People who take video calls, film themselves or put on make-up at a desk need soft, even light on the face, with their phone held in the middle of it. The product is a USB ring light on a small stand, with a phone holder. The light must show no separate bright dots. It must offer warm, cool and mixed white, and dim from a control within reach of a seated user. The user also carries the lamp in one hand to film, with the stand as the grip. It comes apart without tools for packing and is used indoors.

The lamp, the phone holder and the stand must each fit other camera equipment. We make 200,000 a year and aim at a factory cost of 7 US dollars. The maker moulds and assembles small electrical goods. Its tool shop builds no unscrewing moulds, and assembly is by hand.

| Target | Value |
|---|---|
| Ring, outside | at least 230 mm |
| Clear height of the opening | at least 170 mm |
| Overall height | at most 450 mm |
| Mass without phone | at most 0.5 kg |
| Longest piece, taken apart | at most 300 mm |
| Stand as a hand grip | at most 45 mm thick |
| Phone, with case | 60 to 80 mm wide, to 12 mm thick, 200 g |
| Pull to open the holder | at most 30 N, wherever it is held |
| Stands with phone, ring upright | on a 10° slope |
| Ring tilts and still stands | 30° every way; 90° back, facing up |
| Hand leaning on the stand | 20 N down |
| Tug on the cord | 20 N |
| Supply | USB-A, 5 V, 2 A |
| Camera thread | 1/4-20 UNC (6.35 mm, pitch 1.27 mm), studs 4.5 mm long |
| Two accessory shoes, ISO 518 | 18.6 to 18.75 mm wide, mouth 12.7 to 12.85 mm, slot 2.0 to 2.15 mm |

## Design

**What tips it and what makes it sag**

The phone sets the load cases. It weighs 2 N and sits high and forward of the stand, so it decides how far the feet must reach. On a straight arm, 150 mm from the arm's foot, it makes 0.3 N m. If the whole lamp and phone, about 0.62 kg, hung 170 mm from the tilting joint, they would load it with 1.0 N m. That is a safe upper bound for the joint.

**Feet that become a handle**

A flat round base would stand as well as legs if it were 187 mm across, but nobody can grip it. I choose three legs that fold down through 72° into a handle.

Each leg is 180 mm long and slopes 18° when open. The toes bear 174 mm from the axis. The nearest tipping line, between the two front feet, is 93.5 mm out. A column would lift the ring closer to the eyes, but 100 mm of it would take the 387 mm height past the limit.

Legs and hub are glass-filled nylon (PA6-GF30). With 20 N on the stand plus its own weight, each foot carries 26/3 = 8.7 N. At 165 mm from the pivot that is 1.4 N m, or about 17 MPa in the leg's 7 mm tongue. The open leg's heel stops against the roof of its fork, so weight keeps it open. A screw and spring washer draw a free ear of the fork onto the tongue as a brake.

**One knob for tilt and pan**

A hinge tilts one way only, so the ring sits on an 18 mm steel ball. A screw straight onto the ball would mark it and leave pan free. Instead, an M4 knob screw drives a zinc wedge under a nylon cup. The cup presses the ball up into the housing's lip, and the wedge presses the base plug down onto its snap ring. One knob locks both.

At 0.6 N m the screw pushes with about 0.6/(0.2 × 0.004) = 750 N. I estimate 670 N of lift after friction and 1.8 N m of hold at the ball, against the 1.0 N m bound. The housing is die-cast aluminium, because plastic would creep under a lock that stays tight for months. The stud's neck meets the rim at 40°. A notch at the back lets it down to 90°.

**Light without dots**

Sixty warm and sixty cool LEDs sit in two rows, about 12 mm apart along each row. The opal dome's inside stands 11 mm in front of the boards, so neighbouring beams overlap before they reach it.

A one-piece circuit board would be 249 mm across and use only 19% of its square of material. Three equal arcs nest on a panel, which serves the cost aim. Wire links join them.

Power is 9 W, or 1.8 A at 5 V. The keys and two low-side transistors go in a small case in the cord. Keys on the ring would be out of easy reach, and each press would rock the lamp. Three cores run up to the ring: plus, warm return and cool return, so either white, or both, can be lit and dimmed from the case.

**A ring that is also the frame**

The ring is a 16 mm deep ABS trough with walls about 2 mm thick, 260 mm outside. A bridge across the bottom of the opening carries the phone arm and one shoe; the other shoe is on top. A 14 mm sleeve runs through the trough from the bridge to the boss underneath. It takes both threaded brass inserts in one bore, so one slide in the mould forms it.

Both shoe slots lie along the mould's draw. They are narrowest at mid-depth and widen toward both ends, which keeps the draft inside the standard's 0.15 mm band.

**Holding the phone with one hand free**

A fixed bracket would hold the phone at one height and angle. I use a bought 7 mm gooseneck, 120 mm long, with an aluminium core wire, rated at 0.6 N m. The same arm without a core holds 0.2 N m and would sag under the phone's 0.3 N m. It bends back and then forward, which leaves the phone 36 to 39 mm in front of the stand's axis.

A screw clamp needs two hands, so the upper jaw is sprung. Short, stiff springs would pull much harder when open. Two long ones of 0.45 mm wire, at 0.10 N/mm each, are squeezed by 40 mm shut and 70 mm open. Together they give 8.2 to 14.3 N. A 2.5 mm rod inside each keeps it from buckling.

The phone's angle is set at a 15 mm ball, gripped by four moulded fingers and a nut. Unscrewing moulds are ruled out, and cutting this thread would add a step. The fingers' thread therefore comes from two mould halves that meet in the slots between them. The nut has three short lugs under open windows in place of a full thread.

**How the pieces are made**

At 200,000 a year, moulds pay for nearly everything, and the larger mouldings carry draft and nearly even walls.

- Hub, disc and knob are moulded round bought bolts, nuts and screws, so their camera and knob threads come ready made.
- Head housing and wedge are die-cast. The housing is then bored, grooved and tapped.
- The base plug is turned and anodised. The ball stud is cold-headed, its thread rolled.
- The springs are coiled, the rods cut from wire and the pads punched from rubber strip.
- Screws, washers, snap ring, inserts, gooseneck and USB lead are bought.

**Order of assembly**

1. Press the hot inserts into the ring, the upper one to 0.1 mm below the shoe's floor, and lay the cord in its notch.
2. Screw down the arcs and solder links and cord.
3. Solder the control board to both cords and test. Snap on the diffuser, lay the board in its case with cords and keypad, and snap the lid on.
4. Load greased ball, cup and wedge into the head from below. Push in the plug until its ring springs out, then fit knob and disc.
5. Lay jaw, springs and rods in the clamp, screw on the cover and stick on the pads.
6. Pass the nut over the gooseneck and push the fingers onto the ball.
7. Screw the legs into the hub until they swing stiffly.

The user screws stand, head, ring and arm together by hand, and takes them apart without tools.

**Check against the brief**

- Ring outside: met, 260 mm.
- Clear opening: met, 194 mm above the bridge.
- Height: met, 387 mm.
- Mass: estimated at 0.42 kg; to be tested.
- Longest piece: met, 270 mm, the ring with its boss and shoe.
- Grip: met, under 40 mm.
- Phone: met, 55 to 85 mm wide and 14 mm thick. The arm's 0.6 N m covers the 200 g.
- Pull: estimated at 17 N on the tab behind the jaw and 24 N at its lip, fully open; to be tested.
- Slope: met against tipping; the bare nylon feet need a friction coefficient of 0.18 and are to be tested for slip. If all the weight sat at the phone, 270 mm up and 39 mm forward, it would tip at atan(55/270) = 11.5°. The true centre is lower and further back.
- Tilt of 30°: the joint allows 40°. I estimate the weight at 72 mm out, inside 93.5 mm; to be tested. At the full 40°, a phone heavier than 200 g brings the lamp to the edge unless it leans over a leg.
- Tilt of 90°: met only with the notch turned over a leg. The weight lies about 110 mm out, which is 110 × cos 60° = 55 mm toward the two nearest tipping lines, inside 93.5 mm. Midway between two legs the lamp tips over, so the instructions in the box show the notch turned over a leg before the ring is laid back. This stays open: the buyer must be asked whether the instructions are enough. If not, the feet must reach at least (110 − 93.5)/sin 30° = 33 mm further out, which makes a longer handle.
- 20 N on the stand: 17 MPa in the leg; to be tested with the pivots.
- Cord tug: to be tested.
- Supply: met, 1.8 A.
- Camera threads: met at all three joints, with 1/4-20 UNC studs that stand out 4.5 mm.
- Shoes: both are drawn within the limits, 18.6 to 18.75 mm wide, but not shown to stay there when moulded. The draft alone takes 2 × 8 × tan 0.52° = 0.145 mm of the 0.15 mm band. The slots need less draft, and their tool must be corrected from measured samples. In the lower one, a brass insert standing only 0.05 mm proud would leave 1.95 mm of the slot. It therefore lies 0.1 mm below the floor, which keeps the full 2.0 mm; the arm's foot is narrower than the brass and still bears on it. The lower shoe is free only when the arm is off.
- Light without dots: to be tested.
- Cost: not costed; parts, moulds and hand assembly must be priced against the 7 dollars before release. Nested arcs, moulded threads, snap fits and stock threaded parts serve it.

The ring is flexible. I estimate that 5 N on its top would bend the bare housing by 25 mm, but the lamp tips first, at about 4.2 × 93.5/387 = 1 N.

design.py (build123d, millimetres) builds the pieces and their assembly, and ends with product, the parts list, where each made piece names the folder of its shop programs. Its other words: bodies: what moves as one, the first standing still; joins: how the copies of a body hold; joints: a tree, each at 0 in the pose drawn; after: joints that move first; holds_by: the pair that keeps a setting, or hand, or load; loose: taken away before the rest moves; lifted: off the floor for this move; flexible: thin and springy; stops: copies that meet at the end of a range; followers: pushed along until they touch; springs: their two ends; cables: drawn only; order: each copy with the way it comes from, and how far; show: about six seconds of the product at work; comes_out: pulls right out; along: threaded on before the wire is fixed; prop: only held or worked on; pushed: stays until it is moved on; limbs: a latch, tab or flap that bends as part of its piece; yearly: how many are made in a year; spec: the ratings, loads, sizes and flows of such a product; turn: leaves its place by turning; lead: screwed in along its way. Part 1 of 2:

FILE: design.py
"""Desk ring light, 26 cm, with ball head, folding tripod, phone clamp and in-line controller."""
from math import asin, cos, degrees, radians, sin, sqrt, tan

from build123d import *


WALL, DRAFT, RIB_DRAFT = 2, 1, 0.6
UNC, UNC_PITCH, UNC_REACH = 6.35, 1.27, 4.5  # ISO 1222 camera thread, 1/4-20 UNC, and how far its studs stand out
UNC_AF, UNC_NUT, UNC_HEAD = 11.1, 5.6, 4  # 1/4-20: across flats, a nut, a bolt head
INSERT_D, INSERT_L, INSERT_SUNK = 9, 9.5, 0.1  # 1/4-20 heat-set inserts, at the size of their holes; the upper one lies so far below the shoe's floor, and the mating piece bears on the brass
SCREW_D, SCREW_L, PILOT, SCREW_HOLE = 2.2, 6.5, 1.7, 2.4  # ST2.2 tapping screws

# Ring
RING_D, OPENING_D = 260, 206
RING_R, BAND = (RING_D + OPENING_D) / 4, (RING_D - OPENING_D) / 4  # the band's middle and half its width
TROUGH, TROUGH_CORNER, TROUGH_LEAN = 16, 8, 5
DOME, SKIRT, OPAL = 10, 2.6, 1.2  # the diffuser's rise, straight skirt and wall
LIP_H, LIP_T, LIP_GAP = 4, 1, 0.25  # lips on both rims place the diffuser
TABS, TAB_W, TAB_T, TAB_L, TAB_BARB = 8, 8, 1.1, 6, 0.6  # its tabs catch in windows of the outer wall
TAB_FACE, CATCH_GAP = 11.75, 0.2  # from the band's middle; the play of a latched barb
ROOM = BAND - OPAL - LIP_GAP - LIP_T  # half the trough's width inside
SHOE_W, SHOE_MOUTH, SHOE_SLOT, SHOE_LIP = 18.6, 12.7, 2, 1.8  # width, mouth and slot of an ISO 518 accessory shoe
SHOE_LAND, SHOE_RELIEF, SHOE_DRAFT = 12.4, 1.2, 0.52  # the bridge's floor is sunk on both sides of a land
SHOE_FLOOR, BRIDGE_FLOOR, BOSS_FACE = 130.2, 95.2, 136.3  # from the ring's centre
BOSS_W, BOSS_ROOT, BOSS_FLANK = 24, 32, 12
SLEEVE_D, FOOT_RIBS = 14, (-13, -6, 6, 13)  # a sleeve and ribs, so many degrees from the bottom, tie the boss to the bridge
ARC_W, ARC_T, ARC_Z, ARC_GAP = 16, 1.2, -1, 0.4  # LED boards
ARCS, POST_ANGLE = (0, 120, 240), 30  # turned from the bottom of the ring
LINK_ANGLE, CORES = 58.9, (-4.2, 0, 4.2)  # solder holes for warm return, plus and cool return
LEAD_ROOM = 1  # under the cord's solder joints
CORD_D, CORD_ANGLE, NECK_D, FLANGE_D = 3, -8.5, 5, 7

# Tripod
HUB_D, HUB_TOP_D, HUB_FOOT_D, HUB_TOP, FORK, HUB_ROUND = 32.4, 30.4, 26, 16.5, 4, 11  # heights from the pivots
PIVOT_R, PIVOT_Z, SPLAY, LEGS = 9.5, 54, 18, (90, 210, 330)
TONGUE, FORK_PLAY, EAR, EAR_SLIT = 7, 0.05, 2.5, 1.2  # one side of each fork is a free ear, which its screw draws onto the tongue
PIVOT_D, PIVOT_L, PIVOT_PILOT, WASHER = 2.9, 16, 2.4, (3.2, 7, 0.5)  # ST2.9 screws on DIN 137 spring washers
EAR_SIDES, EAR_FACE, PILOT_DEPTH = (1, -1, 1), TONGUE / 2 + EAR, PIVOT_L - WASHER[2] + 0.1  # the ears face away from the front
LEG_UNDER, LEG_KEEL, LEG_ROOT, LEG_L, SOLE = 3.6, 2.4, 5.5, 180, 10
LEG_ROWS = [(LEG_ROOT, 19, 5.9, 6.5), (32, 20, 7.5, 2.8), (LEG_L, 15, 6.2, 2.8)]  # along, width, top, corner
SOLE_X = (PIVOT_Z - LEG_UNDER * cos(radians(SPLAY))) / sin(radians(SPLAY))  # where the underside meets the desk
RIB_T, CROSS_RIBS, LONG_RIBS, LEG_EYE = 1.2, (*range(35, 150, 27), 163), (-4.6, 0, 4.6), 3
HUB_BOLT = 9.5  # 1/4-20 x 3/8
HUB_CORING, CORE_FLOOR, HUB_WEB = (7.9, 12.9), FORK + 2.8, 5.2  # the hub's coring leaves a web round the pilot holes

# Ball head
HEAD_D, HEAD_H, BASE_H, BALL_D, BALL_SUNK = 27.4, 26, 3.5, 18, 5
HEAD_MOUTH, HEAD_TILT = 15.8, 40  # the neck meets the mouth at this angle
PLUG_D = 27
PLUG_BORE, PLUG_PLAY, PLUG_L = 20, 0.1, 6  # the housing pans on the plug
CLIP_D, CLIP_W, CLIP_T, CLIP_GROOVE, CLIP_Z = 21, 1.75, 1, 1.1, 2.5  # a flat snap ring joins them, so far above the housing's foot
BALL_FLAT = 8.4  # the heading punch leaves a flat under the ball
STUD_NECK, DISC_D, DISC_H, DISC_LIFT = 5.5, 28.5, 7.7, 14.1
COLLAR_D, STUD_RELIEF = 8, (4.7, 1.5)  # the disc's nut is screwed down on a collar of the stud
DISC_GROOVE, DIMPLE_R, DIMPLES = (6.6, 8.6), 11, 24
WEDGE_ANGLE, WEDGE_MID, WEDGE_TOP, WEDGE_W, SCREW_TIP = 40, -13.5, -8.2, 9, 7.4  # from the ball's centre
CUP_TOP, CUP_FOOT, CUP_KEY, KEYWAY_R = -3.8, -13.8, 4, 10.8
KNOB_Z, KNOB_M, KNOB_PITCH, KNOB_SCREW = -10.3, 4, 0.7, 18
KNOB_SPAN, KNOB_HUB, KNOB_WING, KNOB_BLEND = 23, 10.5, 4.4, 2
KNOB_FROM, KNOB_WINGS, KNOB_TO = -4.3, -2.7, 5.4  # along the screw, from under its head
HEAD_FOOT, STUD_TIP, DISC_NUT = BALL_SUNK - HEAD_H, DISC_LIFT + DISC_H + UNC_REACH, (DISC_H - UNC_NUT) / 2
PLUG_TOP, COLLAR_TOP = HEAD_FOOT + PLUG_L, DISC_LIFT + DISC_NUT
BALL_Z = PIVOT_Z + HUB_TOP + BASE_H - HEAD_FOOT
RING_Z = BALL_Z + DISC_LIFT + DISC_H + BOSS_FACE

# Phone holder
GOOSE_D, GOOSE_PITCH, GOOSE_RISE, FERRULE_D, FERRULE_L = 7, 2.3, 99, 9.3, 14
GOOSE_BEND, GOOSE_END, GOOSE_AIM, SWIVEL_D = 35, 9, 20, 15  # its two bends, its straight end, which points up so far, and the ball
GOOSE_CORE = GOOSE_D - 0.9
JAW_W, JAW_T, JAW_LIP = 37, 2.6, 2.3
JAW_REACH, JAW_THROAT, THUMB, PAD_T = 25, 22, 7, 1
BODY_W, BODY_T, CHANNEL, SPINE = 31, 8, 6.2, 5
SPAN_MIN, SPAN_MAX, PLAY = 55, 85, 0.2  # phones that it takes
RAIL_X, RAIL_W, RAIL_STOP, FOOT_T = 8.5, 3.5, 1.3, 3
SPRING_D, SPRING_WIRE, SPRING_COILS, SPRING_FREE = 5.5, 0.45, 32, 92
ROD_D, ROD_SEAT = 2.5, 0.9  # a rod in each spring keeps it straight
SOCKET_M, SOCKET_PITCH, SOCKET_ROOT, SOCKET_BALL, SOCKET_L = 20, 2, 18.1, 13, 15  # a moulded trapezoidal thread
THREAD_AT, THREAD_TURNS, THREAD_CREST, THREAD_FLANK = 4.8, 3, 0.5, 23
SOCKET_COLLAR, FINGER_SLOT, COVER_SCREWS = 3.6, 2.4, (-20, 20)
COLLET_D, COLLET_L, COLLET_RIBS, COLLET_LUGS, LUG_ANGLE = 25, 12.2, 10, (60, 180, 300), 55
COLLET_AT, COLLET_BORE, COLLET_MOUTH = 5, SOCKET_M + 0.4, SWIVEL_D + 0.4  # tight, it has 1.2 mm of thread and cone to spare
PHONE_L, PHONE_W, PHONE_T, PHONE_X, SCREEN = 143, 70, 7.2, -3, (109, 62, 0.8)
SIDE_KEYS = [(-53, -1, 5.5), (-41, -1, 10), (-28, -1, 10), (-37, 1, 10)]  # the phone's: along, side, length
BODY_L, OPEN = SPAN_MIN + 2 * PAD_T, PHONE_W - SPAN_MIN
SPRING_X, SPRING_SEAT = (SPINE / 2 + RAIL_X) / 2, 2 * PLAY + FOOT_T + OPEN
SPRING_L, ROD_L, PAD = BODY_L - WALL - SPRING_SEAT, BODY_L - WALL + 2 * ROD_SEAT - 0.3, (JAW_W - 7, JAW_THROAT - BODY_T - 1, 2)

# In-line controller
CASE_L, CASE_W, CASE_CORNER, CASE_WALL, BASE_T, LID_T = 68, 22, 6, 1.6, 9.5, 6
PCB_L, PCB_W, PCB_T, PCB_Z = 54, 15, 1.2, 7.5
PEGS, END_RIBS, WIRE_X = (-10, 10), (-22.3, 22.3), 24.5
KEYS, KEY, SWITCH_H, MEMBRANE = (-15, -5, 5, 15), (6, 9), 1.6, 0.6
KEY_NAMES, KEY_ROOT, KEY_GAP, KEY_TILT = ("power", "tone", "dimmer", "brighter"), PCB_W / 2 - 1, 0.5, 6.5
HOOKS, HOOK_W, HOOK_T, HOOK_L, HOOK_GAP, BARB = (-16, 16), 6, 0.9, 6.8, 0.15, 0.4
RELIEF_L, USB_SHELL, USB_GRIP = 7, (12, 4.5, 12), (16, 8, 21)  # USB-A shell 12 x 4.5
USB_CORES = (-2.1, 2.1)  # solder holes for plus and minus
KEYPAD_H, KEYPAD_SQUEEZE = BASE_T + LID_T - CASE_WALL - PCB_Z - PCB_T, 0.4

CUT, KEEP = Mode.SUBTRACT, Mode.INTERSECT
UP = (Align.CENTER, Align.CENTER, Align.MIN)


def slope(angle):
    return tan(radians(angle))


def mirrored(*half, about=0):
    """A closed outline from its right half."""
    return [(about + x, y) for x, y in half] + [(about - x, y) for x, y in reversed(half) if x]


def turned(*outline):
    """An outline of (radius, height), revolved about z."""
    with BuildPart() as part:
        with BuildSketch(Plane.XZ):
            Polygon(*outline, align=None)
        revolve(axis=Axis.Z)
    return part.part


def on_ring(offset, angle, z=0):
    """A point so far outside the band's middle and so many degrees from the ring's bottom."""
    return Vector((RING_R + offset) * sin(radians(angle)), -(RING_R + offset) * cos(radians(angle)), z)


def shoe_slots(way):
    """Half of both shoes' slots. They are narrowest in the middle, where the mould parts, and so keep their tolerance at both ends."""
    with BuildPart() as slots:
        with BuildSketch(Plane.XY.offset(-TROUGH / 2)):
            for floor, relief in ((SHOE_FLOOR, 0), (-BRIDGE_FLOOR, SHOE_RELIEF)):
                lips = floor + SHOE_SLOT
                land = [(SHOE_LAND / 2, floor), (SHOE_LAND / 2 + relief / 2, floor - relief)] if relief else []
                Polygon(*mirrored(*land, (SHOE_W / 2, floor - relief), (SHOE_W / 2, lips), (SHOE_MOUTH / 2, lips), (SHOE_MOUTH / 2, lips + SHOE_LIP + 1)), align=None)
        extrude(amount=way * TROUGH / 2, taper=-SHOE_DRAFT)
    return slots.part


INSERTS = [Location((0, -BOSS_FACE, -TROUGH / 2), (90, 0, 0)), Location((0, -BRIDGE_FLOOR - INSERT_SUNK, -TROUGH / 2), (-90, 0, 0))]  # z points out of each
TAB_PLACES = [Rot(0, 0, (k + 0.5) * 360 / TABS) * Pos(RING_R + TAB_FACE, 0, 0) for k in range(TABS)]
POSTS = [arc + side * POST_ANGLE for arc in ARCS for side in (-1, 1)]


def cord_notch():
    """The slot in the rim that takes the cord anchor."""
    with BuildPart() as notch:
        with BuildSketch(Plane.XZ.offset(RING_R + ROOM - 1)):
            Polygon(*mirrored((NECK_D / 2, -NECK_D / 2), (NECK_D / 2 + 0.15, LIP_H + 1)), align=None)
            with Locations((0, -NECK_D / 2)):
                Circle(NECK_D / 2)
        extrude(amount=BAND - ROOM + 1.2)
    return notch.part.rotate(Axis.Z, CORD_ANGLE)


def at_tabs(width, *section):
    """A prism at each tab, from a section of (distance outside the tab's face, height)"""
    with BuildPart() as prism:
        with BuildSketch(Plane.XZ):
            Polygon(*section, align=None)
        extrude(amount=width / 2, both=True)
    return [place * prism.part for place in TAB_PLACES]


def tab_wall(z):
    return 0.15 + (z + TAB_L) * slope(DRAFT)


def tab_pockets():
    floor = -TAB_L - 2.4
    return at_tabs(TAB_W + 0.8, (-2, floor), (tab_wall(floor), floor), (tab_wall(0), 0), (1, 0), (1, LIP_H), (-2, LIP_H))


def make_ring_housing():
    """The front is +z, the top +y."""
    top, deck, side = SHOE_FLOOR + SHOE_SLOT + SHOE_LIP, SHOE_SLOT + SHOE_LIP - BRIDGE_FLOOR, SHOE_W / 2 + WALL
    rim, boss, sill = RING_D / 2 - WALL, SLEEVE_D / 2 + 0.5, -BRIDGE_FLOOR - SHOE_RELIEF - WALL
    chord = sqrt((OPENING_D / 2 + WALL) ** 2 - deck ** 2)
    with BuildPart() as housing:
        with BuildSketch():  # boss, top shoe and bridge
            with BuildLine():
                flank = RadiusArc((BOSS_W / 2, -BOSS_FACE - 0.2), (BOSS_ROOT / 2, 0.5 - rim), BOSS_FLANK)
                Polyline((0, -BOSS_FACE - 0.2), flank @ 0)
                Polyline(flank @ 1, (BOSS_ROOT / 2, WALL - rim), (0, WALL - rim))
                mirror(about=Plane.YZ)
            make_face()
            Polygon(*mirrored((side, top), (side, SHOE_FLOOR + 1), (side + 3, rim)), align=None)
            Polygon(*mirrored((chord, deck), (chord - 3, deck - WALL), (side, deck - WALL), (side, sill), (boss, sill), (boss, -RING_R)), align=None)
        extrude(amount=-TROUGH, taper=RIB_DRAFT)
        with BuildSketch():  # the bridge's face
            Polygon(*mirrored((0, -BRIDGE_FLOOR - 1), (side - 1, -BRIDGE_FLOOR - 1), (side - 1, deck - 1), (chord - 3, deck - 1), (chord / 2, deck - 13), (0, deck - 15)), align=None)
        extrude(amount=-WALL)
        with BuildSketch(Plane.XY.offset(-WALL)):  # coring of the boss
            Polygon((boss, WALL - BOSS_FACE), (BOSS_W / 2 - WALL, WALL - BOSS_FACE), (BOSS_W / 2 + 1, 2.5 - rim), (boss, 2.5 - rim), align=None)
            mirror(about=Plane.YZ)
        extrude(amount=-TROUGH, taper=-RIB_DRAFT, mode=CUT)
        for half, depth, lean, corner, mode in ((BAND, TROUGH, TROUGH_LEAN, TROUGH_CORNER, Mode.ADD), (ROOM, TROUGH - WALL, TROUGH_LEAN / 2, TROUGH_CORNER - WALL, CUT)):
            with BuildSketch(Plane.XZ) as section:
                Polygon(*mirrored((half, 0), (half - depth * slope(lean), -depth), about=RING_R), align=None)
                fillet(section.vertices().group_by(Axis.Y)[0], corner)
            revolve(axis=Axis.Z, mode=mode)
        for way in (-1, 1):
            add(turned(*[(RING_R + way * s, z) for s, z in ((ROOM, 0), (ROOM + LIP_T, 0), (ROOM + LIP_T - 0.1, LIP_H), (ROOM + 0.04, LIP_H))]))
        add(tab_pockets(), mode=CUT)
        ledge = CATCH_GAP - TAB_L  # a groove from the rear meets each pocket and opens its window
        add(at_tabs(TAB_W + 0.8, (tab_wall(-TROUGH), -TROUGH), (3, -TROUGH), (3, ledge), (tab_wall(ledge), ledge)), mode=CUT)
        rib = ring_rib()
        add([rib.rotate(Axis.Z, angle) for angle in (*POSTS, *FOOT_RIBS, *[arc + 60 for arc in ARCS])])  # under the boards
        add(ring_sleeve())
        with Locations(*[on_ring(0, angle, 1 - TROUGH) for angle in POSTS]):  # screw posts
            Cone(2.5, 2.25, TROUGH - 1 + ARC_Z, align=UP)
        with Locations(*[on_ring(0, angle, ARC_Z - 10) for angle in POSTS]):
            Cone(PILOT / 2 - 0.05, PILOT / 2 + 0.05, 10, align=UP, mode=CUT)
        add([shoe_slots(1), shoe_slots(-1), boss_core(), cord_notch()], mode=CUT)
    return housing.part


def ring_rib():
    with BuildPart() as rib:
        with BuildSketch(Plane.YZ) as outline:
            Polygon(*mirrored((ROOM + 0.5, ARC_Z), (ROOM, 1 - TROUGH), about=-RING_R), align=None)
            fillet(outline.vertices().group_by(Axis.Y)[0], TROUGH_CORNER - 1)
        extrude(amount=RIB_T, both=True)
        with BuildSketch(Plane.XZ):
            Polygon(*mirrored((RIB_T / 2 - 0.1, ARC_Z), (RIB_T / 2 + 0.07, -TROUGH)), align=None)
        extrude(amount=RING_D, mode=KEEP)
    return rib.part


def ring_sleeve():
    """It crosses the trough under the lowest board, in line with both inserts, and is flat under the cord's solder joints"""
    r, rounding = SLEEVE_D / 2, TROUGH_CORNER - 1
    with BuildPart() as sleeve:
        with BuildSketch(Plane.XZ):
            with Locations((0, -TROUGH / 2)):
                Circle(r - 0.1)
                Polygon(*mirrored((r - 0.1, 0), (r, -TROUGH / 2)), align=None)
        extrude(amount=RING_D)
        with BuildSketch(Plane.XZ) as section:
            Polygon(*mirrored((ARC_W / 2 - 2, ARC_Z - LEAD_ROOM), (ARC_W / 2, 0), (ROOM + 0.5, 0), (ROOM, 1 - TROUGH), about=RING_R), align=None)
            fillet(section.vertices().group_by(Axis.Y)[0], rounding)
        revolve(axis=Axis.Z, mode=KEEP)
    return sleeve.part


def boss_core(reach=2):
    """The boss's flat face, and one bore through boss, sleeve and bridge for both inserts"""
    hole, face, deep = INSERT_D / 2, BOSS_W / 2 + 4, BOSS_FACE - BRIDGE_FLOOR + 1
    return INSERTS[0] * turned((0, -deep), (hole, -deep), (hole, 0), (face, 0), (face, reach), (0, reach))


def make_diffuser():
    inside = BAND - OPAL
    with BuildPart() as diffuser:
        for half, rise, mode in ((BAND, DOME, Mode.ADD), (inside, DOME - OPAL, CUT)):
            with BuildSketch(Plane.XZ):
                with BuildLine():
                    crown = EllipticalCenterArc((RING_R, SKIRT), half - 0.05 * (mode != CUT), rise, start_angle=0, arc_size=180)
                    Polyline(crown @ 1, (RING_R - half, 0), (RING_R + half, 0), crown @ 0)
                make_face()
            revolve(axis=Axis.Z, mode=mode)
        barb, skirt = tab_wall(-TAB_L) + TAB_BARB, inside - TAB_FACE + 0.2
        add(at_tabs(TAB_W, (0.1 - TAB_T, -TAB_L - 2), (0, -TAB_L - 2), (barb, -TAB_L - 0.4), (barb, -TAB_L), (0, -TAB_L), (0, 0), (skirt, 0), (skirt, 4.5), (-TAB_T - 0.1, 7.8)))
        with BuildSketch(Plane.XY.rotated((0, 0, CORD_ANGLE))):  # a key enters the cord's notch and holds the anchor down
            with Locations((0, 0.2 - RING_R - inside)):
                Rectangle(NECK_D - 0.2, 1.2)
        extrude(amount=SKIRT + 3.6, taper=DRAFT)
    return diffuser.part


def make_led_arc():
    """A third of the ring; it carries 20 warm and 20 cool LEDs"""
    half = 60 - degrees(ARC_GAP / 2 / RING_R)
    with BuildPart() as arc:
        with BuildSketch():
            Circle(RING_R + ARC_W / 2)
            Circle(RING_R - ARC_W / 2, mode=CUT)
            Polygon((0, 0), *[tuple(on_ring(RING_R, a))[:2] for a in (-half, 0, half)], align=None, mode=KEEP)
            with Locations(on_ring(0, -POST_ANGLE), on_ring(0, POST_ANGLE)):
                Circle(SCREW_HOLE / 2, mode=CUT)
        extrude(amount=ARC_T)
    return arc.part


def cord_sleeve(wall, tail):
    """A soft sleeve on the cord with a groove for a wall; z runs outward from the wall's outer face"""
    bore, neck, flange = CORD_D / 2, NECK_D / 2, FLANGE_D / 2
    return turned((bore, -wall - 1.2), (flange, -wall - 1.2), (flange, -wall), (neck, -wall), (neck, 0), (flange, 0), (flange, 0.9), *tail)


def make_cord_anchor():
    return cord_sleeve(3.1, [(CORD_D / 2, 0.9)])


def make_strain_relief():
    return cord_sleeve(CASE_WALL + 0.1, [(NECK_D / 2 + 0.3, 1.4), (CORD_D / 2 + 0.9, RELIEF_L), (CORD_D / 2, RELIEF_L)])


PIVOTS = [Rot(0, 0, angle) * Pos(PIVOT_R, 0, 0) for angle in LEGS]
ACROSS = Rot(90, 0, 0)  # turns z to -y
EARS = [pivot * Rot(-90 * side, 0, 0) * Pos(0, 0, EAR_FACE) for pivot, side in zip(PIVOTS, EAR_SIDES)]  # z points out of each
HUB_BOLT_AT = Location((0, 0, HUB_TOP + UNC_REACH - HUB_BOLT), (180, 0, 0))

def make_hub(drilled=True):
    """The origin lies level with the pivots."""
    back, slit, root = -LEG_UNDER, -LEG_UNDER - EAR_SLIT, TONGUE / 2 - EAR_SLIT
    inner, outer = HUB_CORING
    with BuildPart() as hub:
        with BuildSketch(Plane.XZ) as section:
            with BuildLine():
                Polyline((HUB_D / 2, FORK), (HUB_TOP_D / 2, HUB_TOP), (0, HUB_TOP), (0, -FORK), (HUB_FOOT_D / 2, -FORK))
                RadiusArc((HUB_FOOT_D / 2, -FORK), (HUB_D / 2, FORK), -HUB_ROUND)
            make_face()
            fillet(section.vertices().group_by(Axis.Y)[-1].sort_by(Axis.X)[-1], 1.6)
        revolve(axis=Axis.Z)
        for pivot, side in zip(PIVOTS, EAR_SIDES):  # forks: the roof stops the open leg, the back wall the folded one
            with BuildSketch(Plane(pivot * Pos(0, 0, FORK))):
                with Locations((-LEG_UNDER, 0)):
                    Rectangle(HUB_D / 2, TONGUE + FORK_PLAY - 2 * FORK * slope(RIB_DRAFT), align=(Align.MIN, Align.CENTER))
            extrude(amount=-2 * FORK, taper=-RIB_DRAFT, mode=CUT)
            with BuildSketch(Plane(pivot * Pos(0, 0, FORK))):  # a pocket for the screw's head and a slit free the ear
                Polygon(*[(x, side * y) for x, y in ((slit, root), (back, root), (back, EAR_FACE), (8, EAR_FACE), (8, HUB_D / 2), (back, HUB_D / 2),
                                                      (back, EAR_FACE + 2), (slit, EAR_FACE + 0.3))][::side], align=None)
            extrude(amount=-2 * FORK, taper=-RIB_DRAFT, mode=CUT)
        with BuildSketch(Plane.XY.offset(HUB_TOP)):  # coring under the ball head
            Circle(outer)
            Circle(inner, mode=CUT)
            with Locations(*PIVOTS):
                Rectangle(HUB_D / 2, 2, mode=CUT)
        extrude(amount=CORE_FLOOR - HUB_TOP, taper=DRAFT, mode=CUT)
        for z, floor, radii in ((CORE_FLOOR, HUB_WEB / 2, (inner + 0.3, outer - 0.3)), (-FORK, -HUB_WEB / 2, (inner - 1.2, outer - 1.4))):
            with BuildSketch(Plane.XY.offset(z)):  # and between the forks, from both sides
                Circle(radii[1])
                Circle(radii[0], mode=CUT)
                for pivot, side in zip(PIVOTS, EAR_SIDES):
                    with Locations(pivot * Pos(slit - 1.2, side * (HUB_D / 2 - TONGUE / 2 - 1.5))):
                        Rectangle(HUB_D, HUB_D, align=(Align.MIN, Align.CENTER), mode=CUT)
            extrude(amount=floor - z, taper=DRAFT, mode=CUT)
        with Locations((0, 0, -FORK)):
            Cone(4, 3.8, 2 * FORK + 1, align=UP, mode=CUT)
        add(HUB_BOLT_AT * make_hub_bolt(), mode=CUT)
        if drilled:  # a clearance hole in each ear, and a blind pilot hole across the fork
            pilot, eye = PIVOT_PILOT / 2, LEG_EYE / 2
            hole = turned((0, -PILOT_DEPTH - pilot * slope(31)), (pilot, -PILOT_DEPTH), (pilot, -EAR_FACE), (eye, -EAR_FACE), (eye, 1), (0, 1))
            add([ear * hole for ear in EARS], mode=CUT)
    return hub.part


def leg_body(inset):
    with BuildPart() as body:
        for x, width, top, corner in LEG_ROWS:
            with BuildSketch(Plane.YZ.offset(x)) as section:
                half = width / 2 - inset
                Polygon(*mirrored((0, -LEG_UNDER - LEG_KEEL - inset), (half, -LEG_UNDER - inset), (half - 0.3, top - inset)), align=None)
                fillet(section.vertices().group_by(Axis.Y)[-1], corner - inset)
        loft(ruled=True)
    return body.part


TOE = (SOLE_X + SOLE * cos(radians(SPLAY)), SOLE * sin(radians(SPLAY)) - LEG_UNDER)
LEG_FOOT = [(SOLE_X - LEG_KEEL / slope(SPLAY), -LEG_UNDER - LEG_KEEL), TOE, (LEG_L, LEG_ROWS[-1][2] - 1.5)]


def leg_pockets():
    start, end, low, high = LEG_ROOT + WALL, TOE[0] - 1, -LEG_UNDER - LEG_KEEL - 1, 7
    rib = [(RIB_T / 2 - 0.08, low), (RIB_T / 2 + 0.07, high)]
    with BuildPart() as pockets:
        add(leg_body(WALL))
        with BuildSketch(Plane.XZ):
            Polygon((start, low), (end, low), (end - 0.3, high), (start + 0.3, high), align=None)
            for x in CROSS_RIBS:
                Polygon(*mirrored(*rib, about=x), align=None, mode=CUT)
        extrude(amount=20, both=True, mode=KEEP)
        with BuildPart(mode=CUT):
            for y in LONG_RIBS:  # they close in toward the foot
                with BuildSketch(Plane.YZ):
                    Polygon(*mirrored(*rib, about=y), align=None)
                extrude(amount=LEG_L, dir=(LEG_L, -0.38 * y, 0))
    return pockets.part


def leg_tongue_outline():
    heel = [(x, FORK / cos(radians(SPLAY)) + x * slope(SPLAY)) for x in (LEG_ROOT, 1)]
    with BuildSketch() as outline:
        Circle(LEG_UNDER - 0.2)
        Polygon((0, 0.2 - LEG_UNDER), (1, -LEG_UNDER), (LEG_ROOT, -LEG_UNDER), *heel, (-1.5, 2.8), align=None)
    return outline.sketch


def make_leg():
    """The origin is the pivot; x runs to the foot."""
    with BuildPart() as leg:
        with BuildSketch(Plane.XZ):
            add(leg_tongue_outline())
        extrude(amount=TONGUE, both=True)
        with BuildSketch(Plane.YZ):
            Polygon(*mirrored((TONGUE / 2 + 0.04, -LEG_UNDER), (TONGUE / 2 - 0.08, 7)), align=None)
        extrude(amount=LEG_ROOT, both=True, mode=KEEP)
        with Locations(ACROSS):
            Cylinder(LEG_EYE / 2, 2 * TONGUE, mode=CUT)
        with BuildSketch(Plane.XY.offset(-LEG_UNDER)):  # coring of the tongue
            with Locations((1.8, 0)):
                Rectangle(7.4, 1.7)
        extrude(amount=LEG_UNDER + 1.9, taper=DRAFT, mode=CUT)
        add(leg_body(0))
        add(leg_pockets(), mode=CUT)
        with BuildSketch(Plane.XZ):  # the sole lies flat on the desk
            Polygon(*LEG_FOOT, (LEG_L - 0.3, 9), (LEG_L + 5, 9), (LEG_L + 5, -9), (LEG_FOOT[0][0], -9), align=None)
        extrude(amount=20, both=True, mode=CUT)
    return leg.part


def make_base_plug():
    """Its groove is deep enough to take the whole snap ring while it is pushed into the housing"""
    r, spigot, top = PLUG_D / 2, (PLUG_BORE - PLUG_PLAY) / 2, BASE_H + PLUG_L
    root, roof = PLUG_BORE / 2 - CLIP_W - 0.15, BASE_H + CLIP_Z + CLIP_T
    return turned((UNC / 2, 0), (r - 0.5, 0), (r, 0.5), (r, BASE_H - 0.6), (r - 0.5, BASE_H - 0.1), (spigot, BASE_H - 0.1), (spigot, roof - CLIP_GROOVE), (root, roof - CLIP_GROOVE),
                  (root, roof), (spigot, roof), (spigot, top - 0.5), (spigot - 0.5, top), (UNC / 2, top))


def head_bore():
    """The ball's seat, the drafted bore below it, and a keyway for the cup opposite the knob"""
    with BuildPart() as bore:
        with BuildSketch(Plane.XY.offset(CUP_TOP + 1)):
            Rectangle(KEYWAY_R, CUP_KEY + 0.2, align=(Align.MAX, Align.CENTER))
        extrude(amount=HEAD_FOOT - CUP_TOP - 1, taper=-DRAFT)
        Sphere(BALL_D / 2)
        add(turned((0, 1), (BALL_D / 2 - 0.3, 1), (BALL_D / 2 + 0.1, 0), (BALL_D / 2 + 0.1 - HEAD_FOOT * slope(2), HEAD_FOOT), (0, HEAD_FOOT)))
    return bore.part


def make_head_housing(machined=True):
    """The origin is the ball's centre."""
    r, mouth, neck = HEAD_D / 2, HEAD_MOUTH / 2, STUD_NECK / 2 + 0.05
    with BuildPart() as housing:
        with BuildSketch(Plane.XZ) as section:
            Polygon((0, HEAD_FOOT), (r - 0.5, HEAD_FOOT), (r, HEAD_FOOT + 0.5), (r - HEAD_H * slope(DRAFT), BALL_SUNK), (mouth, BALL_SUNK), (mouth - 0.1, 3), (0, 3), align=None)
            fillet(section.vertices().group_by(Axis.Y)[-1].sort_by(Axis.X)[-1], 2.2)
        revolve(axis=Axis.Z)
        add(head_bore(), mode=CUT)
        with BuildSketch(Plane.XZ):  # the notch lets the stud down to the rear
            Circle(neck)
            Polygon(*mirrored((neck, 0), (neck + 0.4, BALL_SUNK + 1)), align=None)
        extrude(amount=-r, mode=CUT)
        if machined:  # a lead-in closes the snap ring, which springs out into the groove
            bore, groove = PLUG_BORE / 2, HEAD_FOOT + CLIP_Z
            add(turned((0, HEAD_FOOT), (bore + 0.7, HEAD_FOOT), (bore, HEAD_FOOT + 1.2), (bore, groove), (CLIP_D / 2, groove), (CLIP_D / 2, groove + CLIP_GROOVE),
                       (bore, groove + CLIP_GROOVE), (bore, PLUG_TOP + 0.5), (0, PLUG_TOP + 0.5)), mode=CUT)
            with Locations(Location((0, 0, KNOB_Z), (0, 90, 0))):
                Cylinder(KNOB_M / 2, r, align=UP, mode=CUT)
    return housing.part


WEDGE_PLANE = Plane((0, 0, WEDGE_MID), z_dir=(-sin(radians(WEDGE_ANGLE)), 0, cos(radians(WEDGE_ANGLE))))


def ramp(start, end, width, top):
    """A drafted block on the base plug, cut off at the wedge's slope."""
    with BuildPart() as block:
        with BuildSketch(Plane.XY.offset(PLUG_TOP)):
            Polygon((start, -width / 2), (end, -width / 2), (end, width / 2), (start, width / 2), align=None)
        extrude(amount=top - PLUG_TOP, taper=DRAFT)
        split(bisect_by=WEDGE_PLANE, keep=Keep.BOTTOM)
    return block.part


def make_cup():
    """Its key runs in the housing and its channel guides the wedge, so that neither can turn. The origin is the ball's centre"""
    with BuildPart() as cup:
        with BuildSketch(Plane.XY.offset(CUP_FOOT)):
            Circle(BALL_D / 2 + 0.3)
            Rectangle(KEYWAY_R - 0.1, CUP_KEY + 0.2, align=(Align.MAX, Align.CENTER))
        extrude(amount=CUP_TOP - CUP_FOOT, taper=DRAFT)
        Sphere(BALL_D / 2, mode=CUT)
        add(ramp(-BALL_D, BALL_D, WEDGE_W + 0.4, CUP_TOP), mode=CUT)
        with BuildSketch(Plane.XY.offset(CUP_FOOT)):  # coring
            with Locations((-4.6, 0)):
                SlotOverall(WEDGE_W + 1, 4.6, rotation=90)
            with Locations((0, -7), (0, 7)):
                SlotOverall(6.4, 1.8)
        extrude(amount=3.4, taper=DRAFT, mode=CUT)
    return cup.part


def make_wedge():
    """It is greased, and steep enough to back off when dry"""
    toe = (PLUG_TOP + 0.6 - WEDGE_MID) / slope(WEDGE_ANGLE)
    return ramp(toe, SCREW_TIP + (KNOB_Z - PLUG_TOP - 1.5) * slope(DRAFT), WEDGE_W, WEDGE_TOP)


NECK_FOOT = sqrt(BALL_D ** 2 - COLLAR_D ** 2) / 2


def make_ball_stud():
    neck, collar, relief, thread_at = STUD_NECK / 2, COLLAR_D / 2, STUD_RELIEF[0] / 2, COLLAR_TOP + STUD_RELIEF[1]
    with BuildPart() as stud:
        Sphere(BALL_D / 2)
        split(bisect_by=Plane.XY.offset(-BALL_FLAT), keep=Keep.TOP)
        split(bisect_by=Plane.XY.offset(NECK_FOOT), keep=Keep.BOTTOM)
        add(turned((0, 0), (neck, 0), (neck, DISC_LIFT), (collar, DISC_LIFT), (collar, COLLAR_TOP), (relief, COLLAR_TOP), (relief, thread_at),
                   (UNC / 2, thread_at), (UNC / 2, STUD_TIP), (0, STUD_TIP)))
    return stud.part


def make_disc():
    r = DISC_D / 2
    with BuildPart() as disc:
        add(turned((COLLAR_D / 2 + 0.2, 0), (r - 0.5, 0), (r, 0.5), (r - 0.1, DISC_H - 1), (r - 1.1, DISC_H), (UNC / 2 + 0.2, DISC_H),
                   (UNC / 2 + 0.2, DISC_NUT), (COLLAR_D / 2 + 0.2, DISC_NUT)))
        with BuildSketch():  # coring
            Circle(r - WALL)
            Circle(8.4, mode=CUT)
            with PolarLocations(0, 3):
                Rectangle(DISC_D, 1.2, mode=CUT)
        extrude(amount=DISC_H - 2.4, taper=DRAFT, mode=CUT)
        with BuildSketch(Plane.XY.offset(DISC_H)):  # it bears under the ring's insert and on a patterned rim
            Circle(DISC_GROOVE[1])
            Circle(DISC_GROOVE[0], mode=CUT)
            with PolarLocations(DIMPLE_R, DIMPLES):
                Rectangle(1.3, 1.3, rotation=45)
        extrude(amount=-0.3, mode=CUT)
        add(Pos(0, 0, DISC_NUT) * make_nut(), mode=CUT)
    return disc.part


def make_knob():
    """The origin is the screw's; the wings lie along x."""
    with BuildPart() as knob:
        with BuildSketch(Plane.XY.offset(KNOB_WINGS)) as plan:
            SlotOverall(KNOB_SPAN, KNOB_WING)
            Circle(KNOB_HUB / 2 + 0.3)
            fillet(plan.vertices().sort_by_distance((0, 0, 0))[:4], KNOB_BLEND)
        extrude(amount=KNOB_TO - KNOB_WINGS, taper=2)
        fillet(knob.edges().group_by(Axis.Z)[-1], 1.2)
        with Locations((0, 0, KNOB_FROM)):
            Cone(KNOB_HUB / 2 - 1.5, KNOB_HUB / 2 + 0.2, KNOB_WINGS - KNOB_FROM, align=UP)
        add(make_knob_screw(), mode=CUT)
    return knob.part


def jaw():
    """Its gripping face lies on y = 0, its lip rises toward +y, and it reaches forward along z."""
    with BuildPart() as part:
        with BuildSketch():
            Polygon(*mirrored((JAW_W / 2 - 0.5, -JAW_T - 0.15), (JAW_W / 2, -JAW_T + 0.4), (JAW_W / 2, 0), (JAW_W / 2 - 2.5, JAW_LIP + 0.2)), align=None)
        extrude(amount=JAW_REACH, taper=RIB_DRAFT)
        with BuildSketch(Plane.YZ):  # the lip's slope draws the phone in
            Polygon((0, 0), (JAW_LIP + 1, 0), (JAW_LIP + 1, JAW_THROAT + 1.5), (0, JAW_THROAT), align=None)
        extrude(amount=JAW_W, both=True, mode=CUT)
        with BuildSketch(Plane.XZ) as plan:
            Rectangle(JAW_W + 0.2, JAW_REACH, align=(Align.CENTER, Align.MIN))
            fillet(plan.vertices().group_by(Axis.Y)[-1], 4.5)
        extrude(amount=JAW_T + 1, both=True, mode=KEEP)
    return part.part


def rod_slots(start, end, play=0):
    """Slots for the springs' rods, open to the rear"""
    with BuildPart() as slots:
        with BuildSketch(Plane.XZ.offset(-start)):
            with Locations((-SPRING_X, CHANNEL / 2), (SPRING_X, CHANNEL / 2)):
                Circle(ROD_D / 2 + play)
                Polygon(*mirrored((ROD_D / 2 + play + 0.1, -CHANNEL), (ROD_D / 2 + play, 0)), align=None)
        extrude(amount=start - end)
    return slots.part


def make_clamp_body():
    """A tray that is open to the rear, with the fixed jaw at its foot."""
    inner, roof = BODY_W / 2 - WALL + 0.1, BODY_L - WALL
    with BuildPart() as body:
        with BuildSketch():
            Polygon(*mirrored((BODY_W / 2, -1), (BODY_W / 2, BODY_L)), align=None)
        extrude(amount=BODY_T, taper=DRAFT)
        chamfer(body.edges().group_by(Axis.Z)[-1].filter_by(Axis.Y), 0.8)
        add(jaw())
        with BuildSketch():  # channels for springs and rails
            Polygon((SPINE / 2, 0.1), (inner, 0.1), (inner, roof), (RAIL_X + RAIL_W + PLAY + 0.1, roof), (RAIL_X + RAIL_W + PLAY + 0.1, BODY_L + 1),
                    (RAIL_X - PLAY - 0.1, BODY_L + 1), (RAIL_X - PLAY - 0.1, roof), (SPINE / 2, roof), align=None)
            mirror(about=Plane.YZ)
            with Locations((0, BODY_L / 2)):
                Rectangle(SPINE - 2.4, 2 * COVER_SCREWS[1] - 5)
        extrude(amount=CHANNEL, taper=RIB_DRAFT, mode=CUT)
        add(rod_slots(-ROD_SEAT, BODY_L - WALL + ROD_SEAT), mode=CUT)
        with Locations(*[(0, BODY_L / 2 + y) for y in COVER_SCREWS]):
            Cylinder(PILOT / 2, CHANNEL, align=UP, mode=CUT)
    return body.part


def make_sliding_jaw():
    """Its two rails run along +y; their feet carry the springs, and their shoulders stop the jaw."""
    end, outer, stop = BODY_L - 2 * PLAY, RAIL_X + RAIL_W, WALL + SPAN_MAX - SPAN_MIN
    with BuildPart() as slider:
        with BuildSketch():
            Polygon((RAIL_X, -1), (outer, -1), (outer, stop), (outer + RAIL_STOP, stop), (outer + RAIL_STOP, end), (SPINE / 2 + 0.3, end),
                    (SPINE / 2 + 0.3, end - FOOT_T), (RAIL_X, end - FOOT_T), align=None)
            mirror(about=Plane.YZ)
        extrude(amount=CHANNEL - 2 * PLAY, taper=RIB_DRAFT)
        add(Pos(0, 0, -PLAY) * rod_slots(end - FOOT_T - 1, end + 1, PLAY), mode=CUT)
        add(jaw())
        with BuildSketch():  # a tab behind the rails lifts the jaw without cocking it
            with Locations((0, -(JAW_T + PLAY) / 2)):
                RectangleRounded(2 * outer, JAW_T - PLAY, 0.8)
        extrude(amount=-THUMB, taper=DRAFT)
    return slider.part


FINGER_CONE = [(SOCKET_M / 2 - 1, SOCKET_L - 2), (SOCKET_M / 2 - 1.7, SOCKET_L)]


def thread_ridge(foot, crest, width, z, turns):
    """A right-hand ridge from radius foot to radius crest, where it is so wide; it starts on +x at height z."""
    root = width + 2 * abs(crest - foot) * slope(THREAD_FLANK)
    with BuildPart() as ridge:
        with BuildSketch(Plane.XZ):
            Polygon((foot, z - root / 2), (crest, z - width / 2), (crest, z + width / 2), (foot, z + root / 2), align=None)
        sweep(path=Edge.make_helix(SOCKET_PITCH, turns * SOCKET_PITCH, foot, center=(0, 0, z)), is_frenet=True)
    return ridge.part


def finger_slots():
    with BuildPart() as slots:
        for plane in (Plane.XZ, Plane.YZ):
            with BuildSketch(plane):
                Polygon(*mirrored((FINGER_SLOT / 2 - 0.1, SOCKET_COLLAR), (FINGER_SLOT / 2 + 0.1, SOCKET_L)), align=None)
            extrude(amount=SOCKET_M / 2 + 1, both=True)
    return slots.part


def make_clamp_cover():
    """The origin lies on the socket's axis, and z points to the rear"""
    m, root = SOCKET_M / 2, SOCKET_ROOT / 2
    with BuildPart() as cover:
        add(turned((0, WALL), (m + 0.2, WALL), (m + 0.1, SOCKET_COLLAR), (root, SOCKET_COLLAR), (root, SOCKET_BALL - 1), *FINGER_CONE, (0, SOCKET_L)))
        for turn in range(THREAD_TURNS):
            add(thread_ridge(root - 0.2, m, THREAD_CREST, THREAD_AT + turn * SOCKET_PITCH, 1))
        with Locations((0, 0, SOCKET_BALL)):
            Sphere(SWIVEL_D / 2 - 0.04, mode=CUT)  # the fingers spring on the ball, and the nut tightens them
        with Locations((0, 0, WALL)):
            Cone(6.6, 6.8, SOCKET_BALL - WALL, align=UP, mode=CUT)
        add(finger_slots(), mode=CUT)
        with BuildSketch():
            Rectangle(BODY_W, BODY_L)
            with Locations(*[(0, y) for y in COVER_SCREWS]):
                Circle(SCREW_HOLE / 2, mode=CUT)
        extrude(amount=WALL)
        chamfer(cover.faces().filter_by(Axis.Z).sort_by(SortBy.AREA)[-2].outer_wire().edges(), 0.8)
    return cover.part


def lug_height(angle):
    """Where the socket's groove lies in the nut."""
    return THREAD_AT - COLLET_AT + (0.5 + angle / 360) * SOCKET_PITCH


def lug_windows():
    """The nut is open over each lug, so that both of its flanks are moulded without an unscrewing core."""
    with BuildPart() as windows:
        for angle in COLLET_LUGS:
            with BuildSketch(Plane.XY.offset(lug_height(angle)).rotated((0, 0, angle))):
                Circle(COLLET_BORE / 2 + 0.15)
                Circle(COLLET_MOUTH / 2 - 1, mode=CUT)
                Polygon((0, 0), (COLLET_D, -COLLET_D * slope(LUG_ANGLE / 2 + 1)), (COLLET_D, COLLET_D * slope(LUG_ANGLE / 2 + 1)), align=None, mode=KEEP)
            extrude(amount=COLLET_L, taper=-DRAFT)
    return windows.part


def make_collet_nut():
    """Three lugs make one turn of its thread; between them, its cone closes the socket's fingers on the ball"""
    r, bore, crest = COLLET_D / 2, COLLET_BORE / 2, SOCKET_ROOT / 2 + 0.15
    (r0, z0), (r1, z1) = FINGER_CONE
    cone = [(x, z0 + (r0 - x) * (z1 - z0) / (r0 - r1) - COLLET_AT) for x in (COLLET_MOUTH / 2, crest)]
    groove, backlash = SOCKET_PITCH - THREAD_CREST - (SOCKET_M - 2 * crest) * slope(THREAD_FLANK), 0.2
    with BuildPart() as nut:
        with BuildSketch():
            Circle(r)
            with PolarLocations(r - 0.3, COLLET_RIBS):
                Circle(1.4)
        extrude(amount=COLLET_L, taper=DRAFT)
        add(turned((r + 2, 0), (r + 2, COLLET_L - 4), (r - 0.9, COLLET_L), (COLLET_MOUTH / 2, COLLET_L), *cone, (bore, cone[1][1]), (bore + 0.1, 0)), mode=KEEP)
        add(lug_windows(), mode=CUT)
        for start in (angle - LUG_ANGLE / 2 for angle in COLLET_LUGS):
            add(thread_ridge(bore + 0.4, crest, groove - backlash, lug_height(start) + backlash / 2 - 0.02, LUG_ANGLE / 360).rotate(Axis.Z, start))
    return nut.part


def make_spring_rod():
    with BuildPart() as rod:
        Cylinder(ROD_D / 2, ROD_L, align=UP)
    return rod.part


def make_jaw_spring():
    with BuildPart() as spring:
        Cylinder(SPRING_D / 2, SPRING_L, align=UP)
        Cylinder(SPRING_D / 2 - SPRING_WIRE, SPRING_L, align=UP, mode=CUT)
    return spring.part


def make_jaw_pad():
    with BuildPart() as pad:
        with BuildSketch():
            RectangleRounded(*PAD)
        extrude(amount=PAD_T)
    return pad.part


def case_shell(height):
    """Half of the controller's case, with its rim on z = 0"""
    with BuildPart() as shell:
        for inset, mode in ((0, Mode.ADD), (CASE_WALL, CUT)):
            with BuildPart(mode=mode) as form:
                with BuildSketch():
                    RectangleRounded(CASE_L - 2 * inset, CASE_W - 2 * inset, CASE_CORNER - inset)
                extrude(amount=height - inset, taper=DRAFT)
                fillet(form.edges().group_by(Axis.Z)[-1], 2.4 - inset)
        with Locations(Rot(0, 90, 0)):
            Cylinder(NECK_D / 2, CASE_L + 2, mode=CUT)
    return shell.part


HOOK_Y = CASE_W / 2 - CASE_WALL - 0.15  # the hooks' outer faces

HOOK_PLACES = [Rot(0, 0, turn) * Pos(x, 0, 0) for turn in (0, 180) for x in HOOKS]


def hook_window(reach=3):
    """The base's four windows for the lid's hooks."""
    with BuildPart() as windows:
        with Locations(*[place * Pos(0, HOOK_Y, HOOK_L - 1) for place in HOOK_PLACES]):
            Box(HOOK_W + 0.4, reach, 1.5, align=(Align.CENTER, Align.MIN, Align.MIN))
    return windows.solids().sort_by(Axis.Y, reverse=True)


def make_case_base():
    """It lies rim down here, and is turned over in the product"""
    seat, floor = BASE_T - PCB_Z, BASE_T - CASE_WALL
    with BuildPart() as base:
        add(case_shell(BASE_T))
        with BuildSketch(Plane.XY.offset(seat)):  # ribs carry the board, pegs place it
            with Locations(*[(x, 0) for x in PEGS + END_RIBS]):
                Rectangle(RIB_T, CASE_W - 2 * CASE_WALL)
            with Locations(*[(x, 0) for x in PEGS]):
                Circle(1.6)
        extrude(amount=floor - seat + 0.1, taper=-RIB_DRAFT)
        with Locations(*[(x, 0, seat - PCB_T) for x in PEGS]):
            Cylinder(0.9, PCB_T, align=UP)
        add(hook_window(), mode=CUT)
    return base.part


def make_case_lid():
    catch, ceiling = 1 - HOOK_L - HOOK_GAP, LID_T - CASE_WALL
    barb = HOOK_Y + 0.1 + BARB
    with BuildPart() as lid:
        add(case_shell(LID_T))
        with BuildPart(mode=Mode.PRIVATE) as hook:
            with BuildSketch(Plane.YZ):
                Polygon((HOOK_Y - HOOK_T, catch - 1.4), (HOOK_Y - 0.1, catch - 1.4), (barb, catch - 0.3), (barb, catch), (HOOK_Y, catch), (HOOK_Y, 0),
                        (HOOK_Y + 0.5, 0), (HOOK_Y + 0.5, ceiling), (HOOK_Y - HOOK_T - 0.15, ceiling), align=None)
            extrude(amount=HOOK_W / 2, both=True)
        add([place * hook.part for place in HOOK_PLACES])
        with BuildSketch(Plane.XY.offset(ceiling)):
            with Locations(*[(x, 0) for x in KEYS]):
                RectangleRounded(KEY[0] + 0.5, KEY[1] + 0.5, 2.25)
        extrude(amount=CASE_WALL, mode=CUT)
    return lid.part


def make_keypad():
    """Its frame is squeezed between board and lid; each key hangs in a membrane over its switch"""
    pitch = KEYS[1] - KEYS[0]
    with BuildPart() as keypad:
        with BuildSketch(Plane.XY.offset(-KEYPAD_SQUEEZE)):
            RectangleRounded(len(KEYS) * pitch + 1, PCB_W, 1.5)
        extrude(amount=KEYPAD_SQUEEZE + KEYPAD_H, taper=DRAFT)
        with BuildSketch(Plane.XY.offset(-KEYPAD_SQUEEZE)):
            with Locations(*[(x, 0) for x in KEYS]):
                RectangleRounded(pitch - 1, 2 * KEY_ROOT, 1)
        extrude(amount=KEYPAD_SQUEEZE + KEYPAD_H - MEMBRANE, taper=DRAFT, mode=CUT)
        with BuildSketch(Plane.XY.offset(KEYPAD_H)):
            with Locations(*[(x, 0) for x in KEYS]):
                RectangleRounded(*KEY, 2)
        extrude(amount=CASE_WALL + 1.2, taper=DRAFT)
        fillet(keypad.edges().group_by(Axis.Z)[-1], 0.6)
        with Locations(*[(x, 0, SWITCH_H + KEY_GAP) for x in KEYS]):
            Cone(1.3, 1.6, KEYPAD_H - SWITCH_H - KEY_GAP, align=UP)
    return keypad.part


def make_control_board():
    with BuildPart() as board:
        with BuildSketch():
            RectangleRounded(PCB_L, PCB_W, 2)
            with Locations(*[(x, 0) for x in PEGS]):
                Circle(1, mode=CUT)
        extrude(amount=PCB_T)
    return board.part


# Bought parts


def hexagon(flats, height):
    with BuildPart() as part:
        with BuildSketch():
            RegularPolygon(flats / 2, 6, major_radius=False)
        extrude(amount=height)
    return part.part


def make_nut():
    with BuildPart() as nut:
        add(hexagon(UNC_AF, UNC_NUT))
        Cylinder(UNC / 2, UNC_NUT, align=UP, mode=CUT)
    return nut.part


def make_insert():
    with BuildPart() as insert:
        with BuildSketch():
            Circle(INSERT_D / 2 + 0.02)
            Circle(UNC / 2, mode=CUT)
        extrude(amount=-INSERT_L)
    return insert.part


def hex_bolt(d, length, flats, head):
    with BuildPart() as bolt:
        add(hexagon(flats, head))
        add(turned((0, 0), (d / 2, 0), (d / 2, 0.5 - length), (d / 2 - 0.5, -length), (0, -length)))
    return bolt.part


def make_hub_bolt():
    return hex_bolt(UNC, HUB_BOLT, UNC_AF, UNC_HEAD)


def make_knob_screw():
    return hex_bolt(KNOB_M, KNOB_SCREW, 7, 2.8)


def tapping_screw(d, length):
    head, high = 0.95 * d, 0.83 * d
    with BuildPart() as screw:
        add(turned((0, -length), (0.1 * d, -length), (d / 2, 0.8 * d - length), (d / 2, 0), (head, 0), (head, 0.58 * high), (0.65 * head, high), (0, high)))
        with Locations(Pos(0, 0, high), Location((0, 0, high), (0, 0, 90))):
            Box(d, d / 5, high, mode=CUT)
    return screw.part


def make_spring_washer():
    bore, outside, thick = WASHER
    return turned((bore / 2, 0), (outside / 2, 0), (outside / 2, thick), (bore / 2, thick))


def make_snap_ring():
    with BuildPart() as ring:
        with BuildSketch():
            Circle(CLIP_D / 2)
            Circle(CLIP_D / 2 - CLIP_W, mode=CUT)
            Rectangle(CLIP_D, 5, align=(Align.MAX, Align.CENTER), mode=CUT)
        extrude(amount=CLIP_T)
    return ring.part


def windings(path):
    """A length of the gooseneck's wound arm."""
    r = GOOSE_D / 2
    turn = turned((0, -0.95), (r - 0.6, -0.95), (r, -0.4), (r, 0.4), (r - 0.6, 0.95), (0, 0.95))
    count = round(path.length / GOOSE_PITCH)
    spots = [(k + 0.5) / count for k in range(count)]
    with BuildPart() as arm:
        with BuildSketch(Plane(path @ 0, x_dir=(1, 0, 0), z_dir=path % 0)):
            Circle(GOOSE_CORE / 2)
        sweep(path=path)
        add([Plane(path @ t, x_dir=(1, 0, 0), z_dir=path % t) * turn for t in spots])
    return arm.part


# The gooseneck bends back to its knee and then forward, which keeps the phone's weight near the tripod's axis
GOOSE_BACK = degrees(asin((GOOSE_RISE - FERRULE_L - GOOSE_BEND * cos(radians(GOOSE_AIM)) - GOOSE_END * sin(radians(GOOSE_AIM))) / (2 * GOOSE_BEND)))
KNEE = Pos(0, GOOSE_BEND, FERRULE_L) * Rot(-GOOSE_BACK, 0, 0) * Pos(0, -GOOSE_BEND, 0)
GOOSE_TIP = KNEE * Pos(0, -GOOSE_BEND, 0) * Rot(GOOSE_BACK + 90 - GOOSE_AIM, 0, 0) * Pos(0, GOOSE_BEND, GOOSE_END)


def make_gooseneck_foot():
    r = FERRULE_D / 2
    with BuildPart() as foot:
        add(turned((0, -UNC_REACH), (UNC / 2, -UNC_REACH), (UNC / 2, 0), (r - 0.3, 0), (r, 0.8), (r - 0.2, FERRULE_L - 0.4), (r - 0.6, FERRULE_L), (0, FERRULE_L)))
        add(windings(Edge.make_tangent_arc((0, 0, FERRULE_L), (0, 0, 1), KNEE.position)))
        with Locations(KNEE):
            Sphere(GOOSE_CORE / 2 - 0.05)
    return foot.part


def make_gooseneck_head():
    """The second bend and the ball end"""
    with BuildPart() as head:
        add(windings(Edge.make_tangent_arc((GOOSE_TIP * Pos(0, 0, -GOOSE_END)).position, -Plane(GOOSE_TIP).z_dir, KNEE.position).trim(0, 0.985)))
        with Locations(KNEE):
            Sphere(GOOSE_CORE / 2 - 0.05, mode=CUT)
        with Locations(GOOSE_TIP):
            Sphere(SWIVEL_D / 2)
            Cylinder(GOOSE_D / 2 + 0.1, GOOSE_END + 0.1, align=(Align.CENTER, Align.CENTER, Align.MAX))
    return head.part


def make_usb_shell():
    wide, high, long = USB_SHELL
    with BuildPart() as shell:
        Box(wide, high, long, align=UP)
        Box(wide - 0.6, high - 0.6, long, align=UP, mode=CUT)
        with Locations((-2.8, 0, 5.8), (2.8, 0, 5.8)):
            Box(2.3, high, 2.3, mode=CUT)
    return shell.part


def make_usb_grip():
    wide, high, long = USB_GRIP
    with BuildPart() as grip:
        with BuildSketch():
            RectangleRounded(wide, high, 2.4)
        extrude(amount=-long)
        fillet(grip.edges().group_by(Axis.Z)[0], 1)
        with Locations((0, 0, -long - RELIEF_L)):
            Cone(CORD_D / 2 + 0.6, CORD_D / 2 + 1.5, RELIEF_L, align=UP)
        with Locations((0, -1, 0)):
            Box(USB_SHELL[0] - 0.6, 1.9, USB_SHELL[2] - 0.3, align=UP)
    return grip.part


def make_phone():
    end = (PHONE_L + SCREEN[0]) / 4
    with BuildPart() as phone:
        with BuildSketch():
            RectangleRounded(PHONE_L, PHONE_W, 9.5)
        extrude(amount=PHONE_T)
        fillet(phone.edges().filter_by(Plane.XY), 2.5)
        for x, side, length in SIDE_KEYS:
            with Locations((x, side * PHONE_W / 2, PHONE_T / 2)):
                Box(length, 1.2, 2)
        with BuildSketch(Plane.XY.offset(PHONE_T)):  # the glass's seam, screen, home key, earpiece, camera and sensor
            for inset, mode in ((2.6, Mode.ADD), (2.9, CUT)):
                RectangleRounded(PHONE_L - 2 * inset, PHONE_W - 2 * inset, 9.5 - inset, mode=mode)
            Rectangle(*SCREEN[:2])
            with Locations((end - 1, 0)):
                Circle(5.6)
                Circle(4.9, mode=CUT)
            with Locations((-end, 0)):
                SlotOverall(12, 1.4, rotation=90)
            with Locations((-end, -11)):
                Circle(1.3)
            with Locations((-end - 4, 0)):
                Circle(0.9)
        extrude(amount=-SCREEN[2], mode=CUT)
    return phone.part


def make_phone_screen():
    with BuildPart() as screen:
        Box(*SCREEN, align=UP)
    return screen.part


# Places
HUB, HEAD = Pos(0, 0, PIVOT_Z), Pos(0, 0, BALL_Z)
KNOB = HEAD * Location((SCREW_TIP + KNOB_SCREW, 0, KNOB_Z), (0, 90, 0))
RING = Pos(0, -TROUGH / 2, RING_Z) * ACROSS
GOOSE = Pos(0, 0, RING_Z - BRIDGE_FLOOR - INSERT_SUNK)
SWIVEL = GOOSE * Pos(GOOSE_TIP.position) * Rot(-90, 0, 0)
COVER = SWIVEL * Pos(0, 0, -SOCKET_BALL)
CLAMP = COVER * Rot(180, 0, 0) * Pos(0, -BODY_L / 2, 0)
SLIDER = CLAMP * Location((0, BODY_L + OPEN, PLAY), (0, 0, 180))
PHONE = CLAMP * Pos(PHONE_X, PAD_T + PHONE_W / 2, BODY_T)
PAD_AT = Location((0, 0, (BODY_T + JAW_THROAT) / 2), (-90, 0, 0))
ANCHOR = RING * Rot(0, 0, CORD_ANGLE) * Pos(0, -RING_D / 2 - 0.05, -NECK_D / 2) * ACROSS
CASE = Location((-255, 85, 0), (0, 0, -90))  # its lamp end is +x
KEYPAD = CASE * Pos(0, 0, PCB_Z + PCB_T)
RELIEFS = [CASE * Rot(0, 0, turn) * Location((CASE_L / 2 + 0.05, 0, BASE_T), (0, 90, 0)) for turn in (0, 180)]
USB = Pos(-290, 75, USB_GRIP[1] / 2) * ACROSS
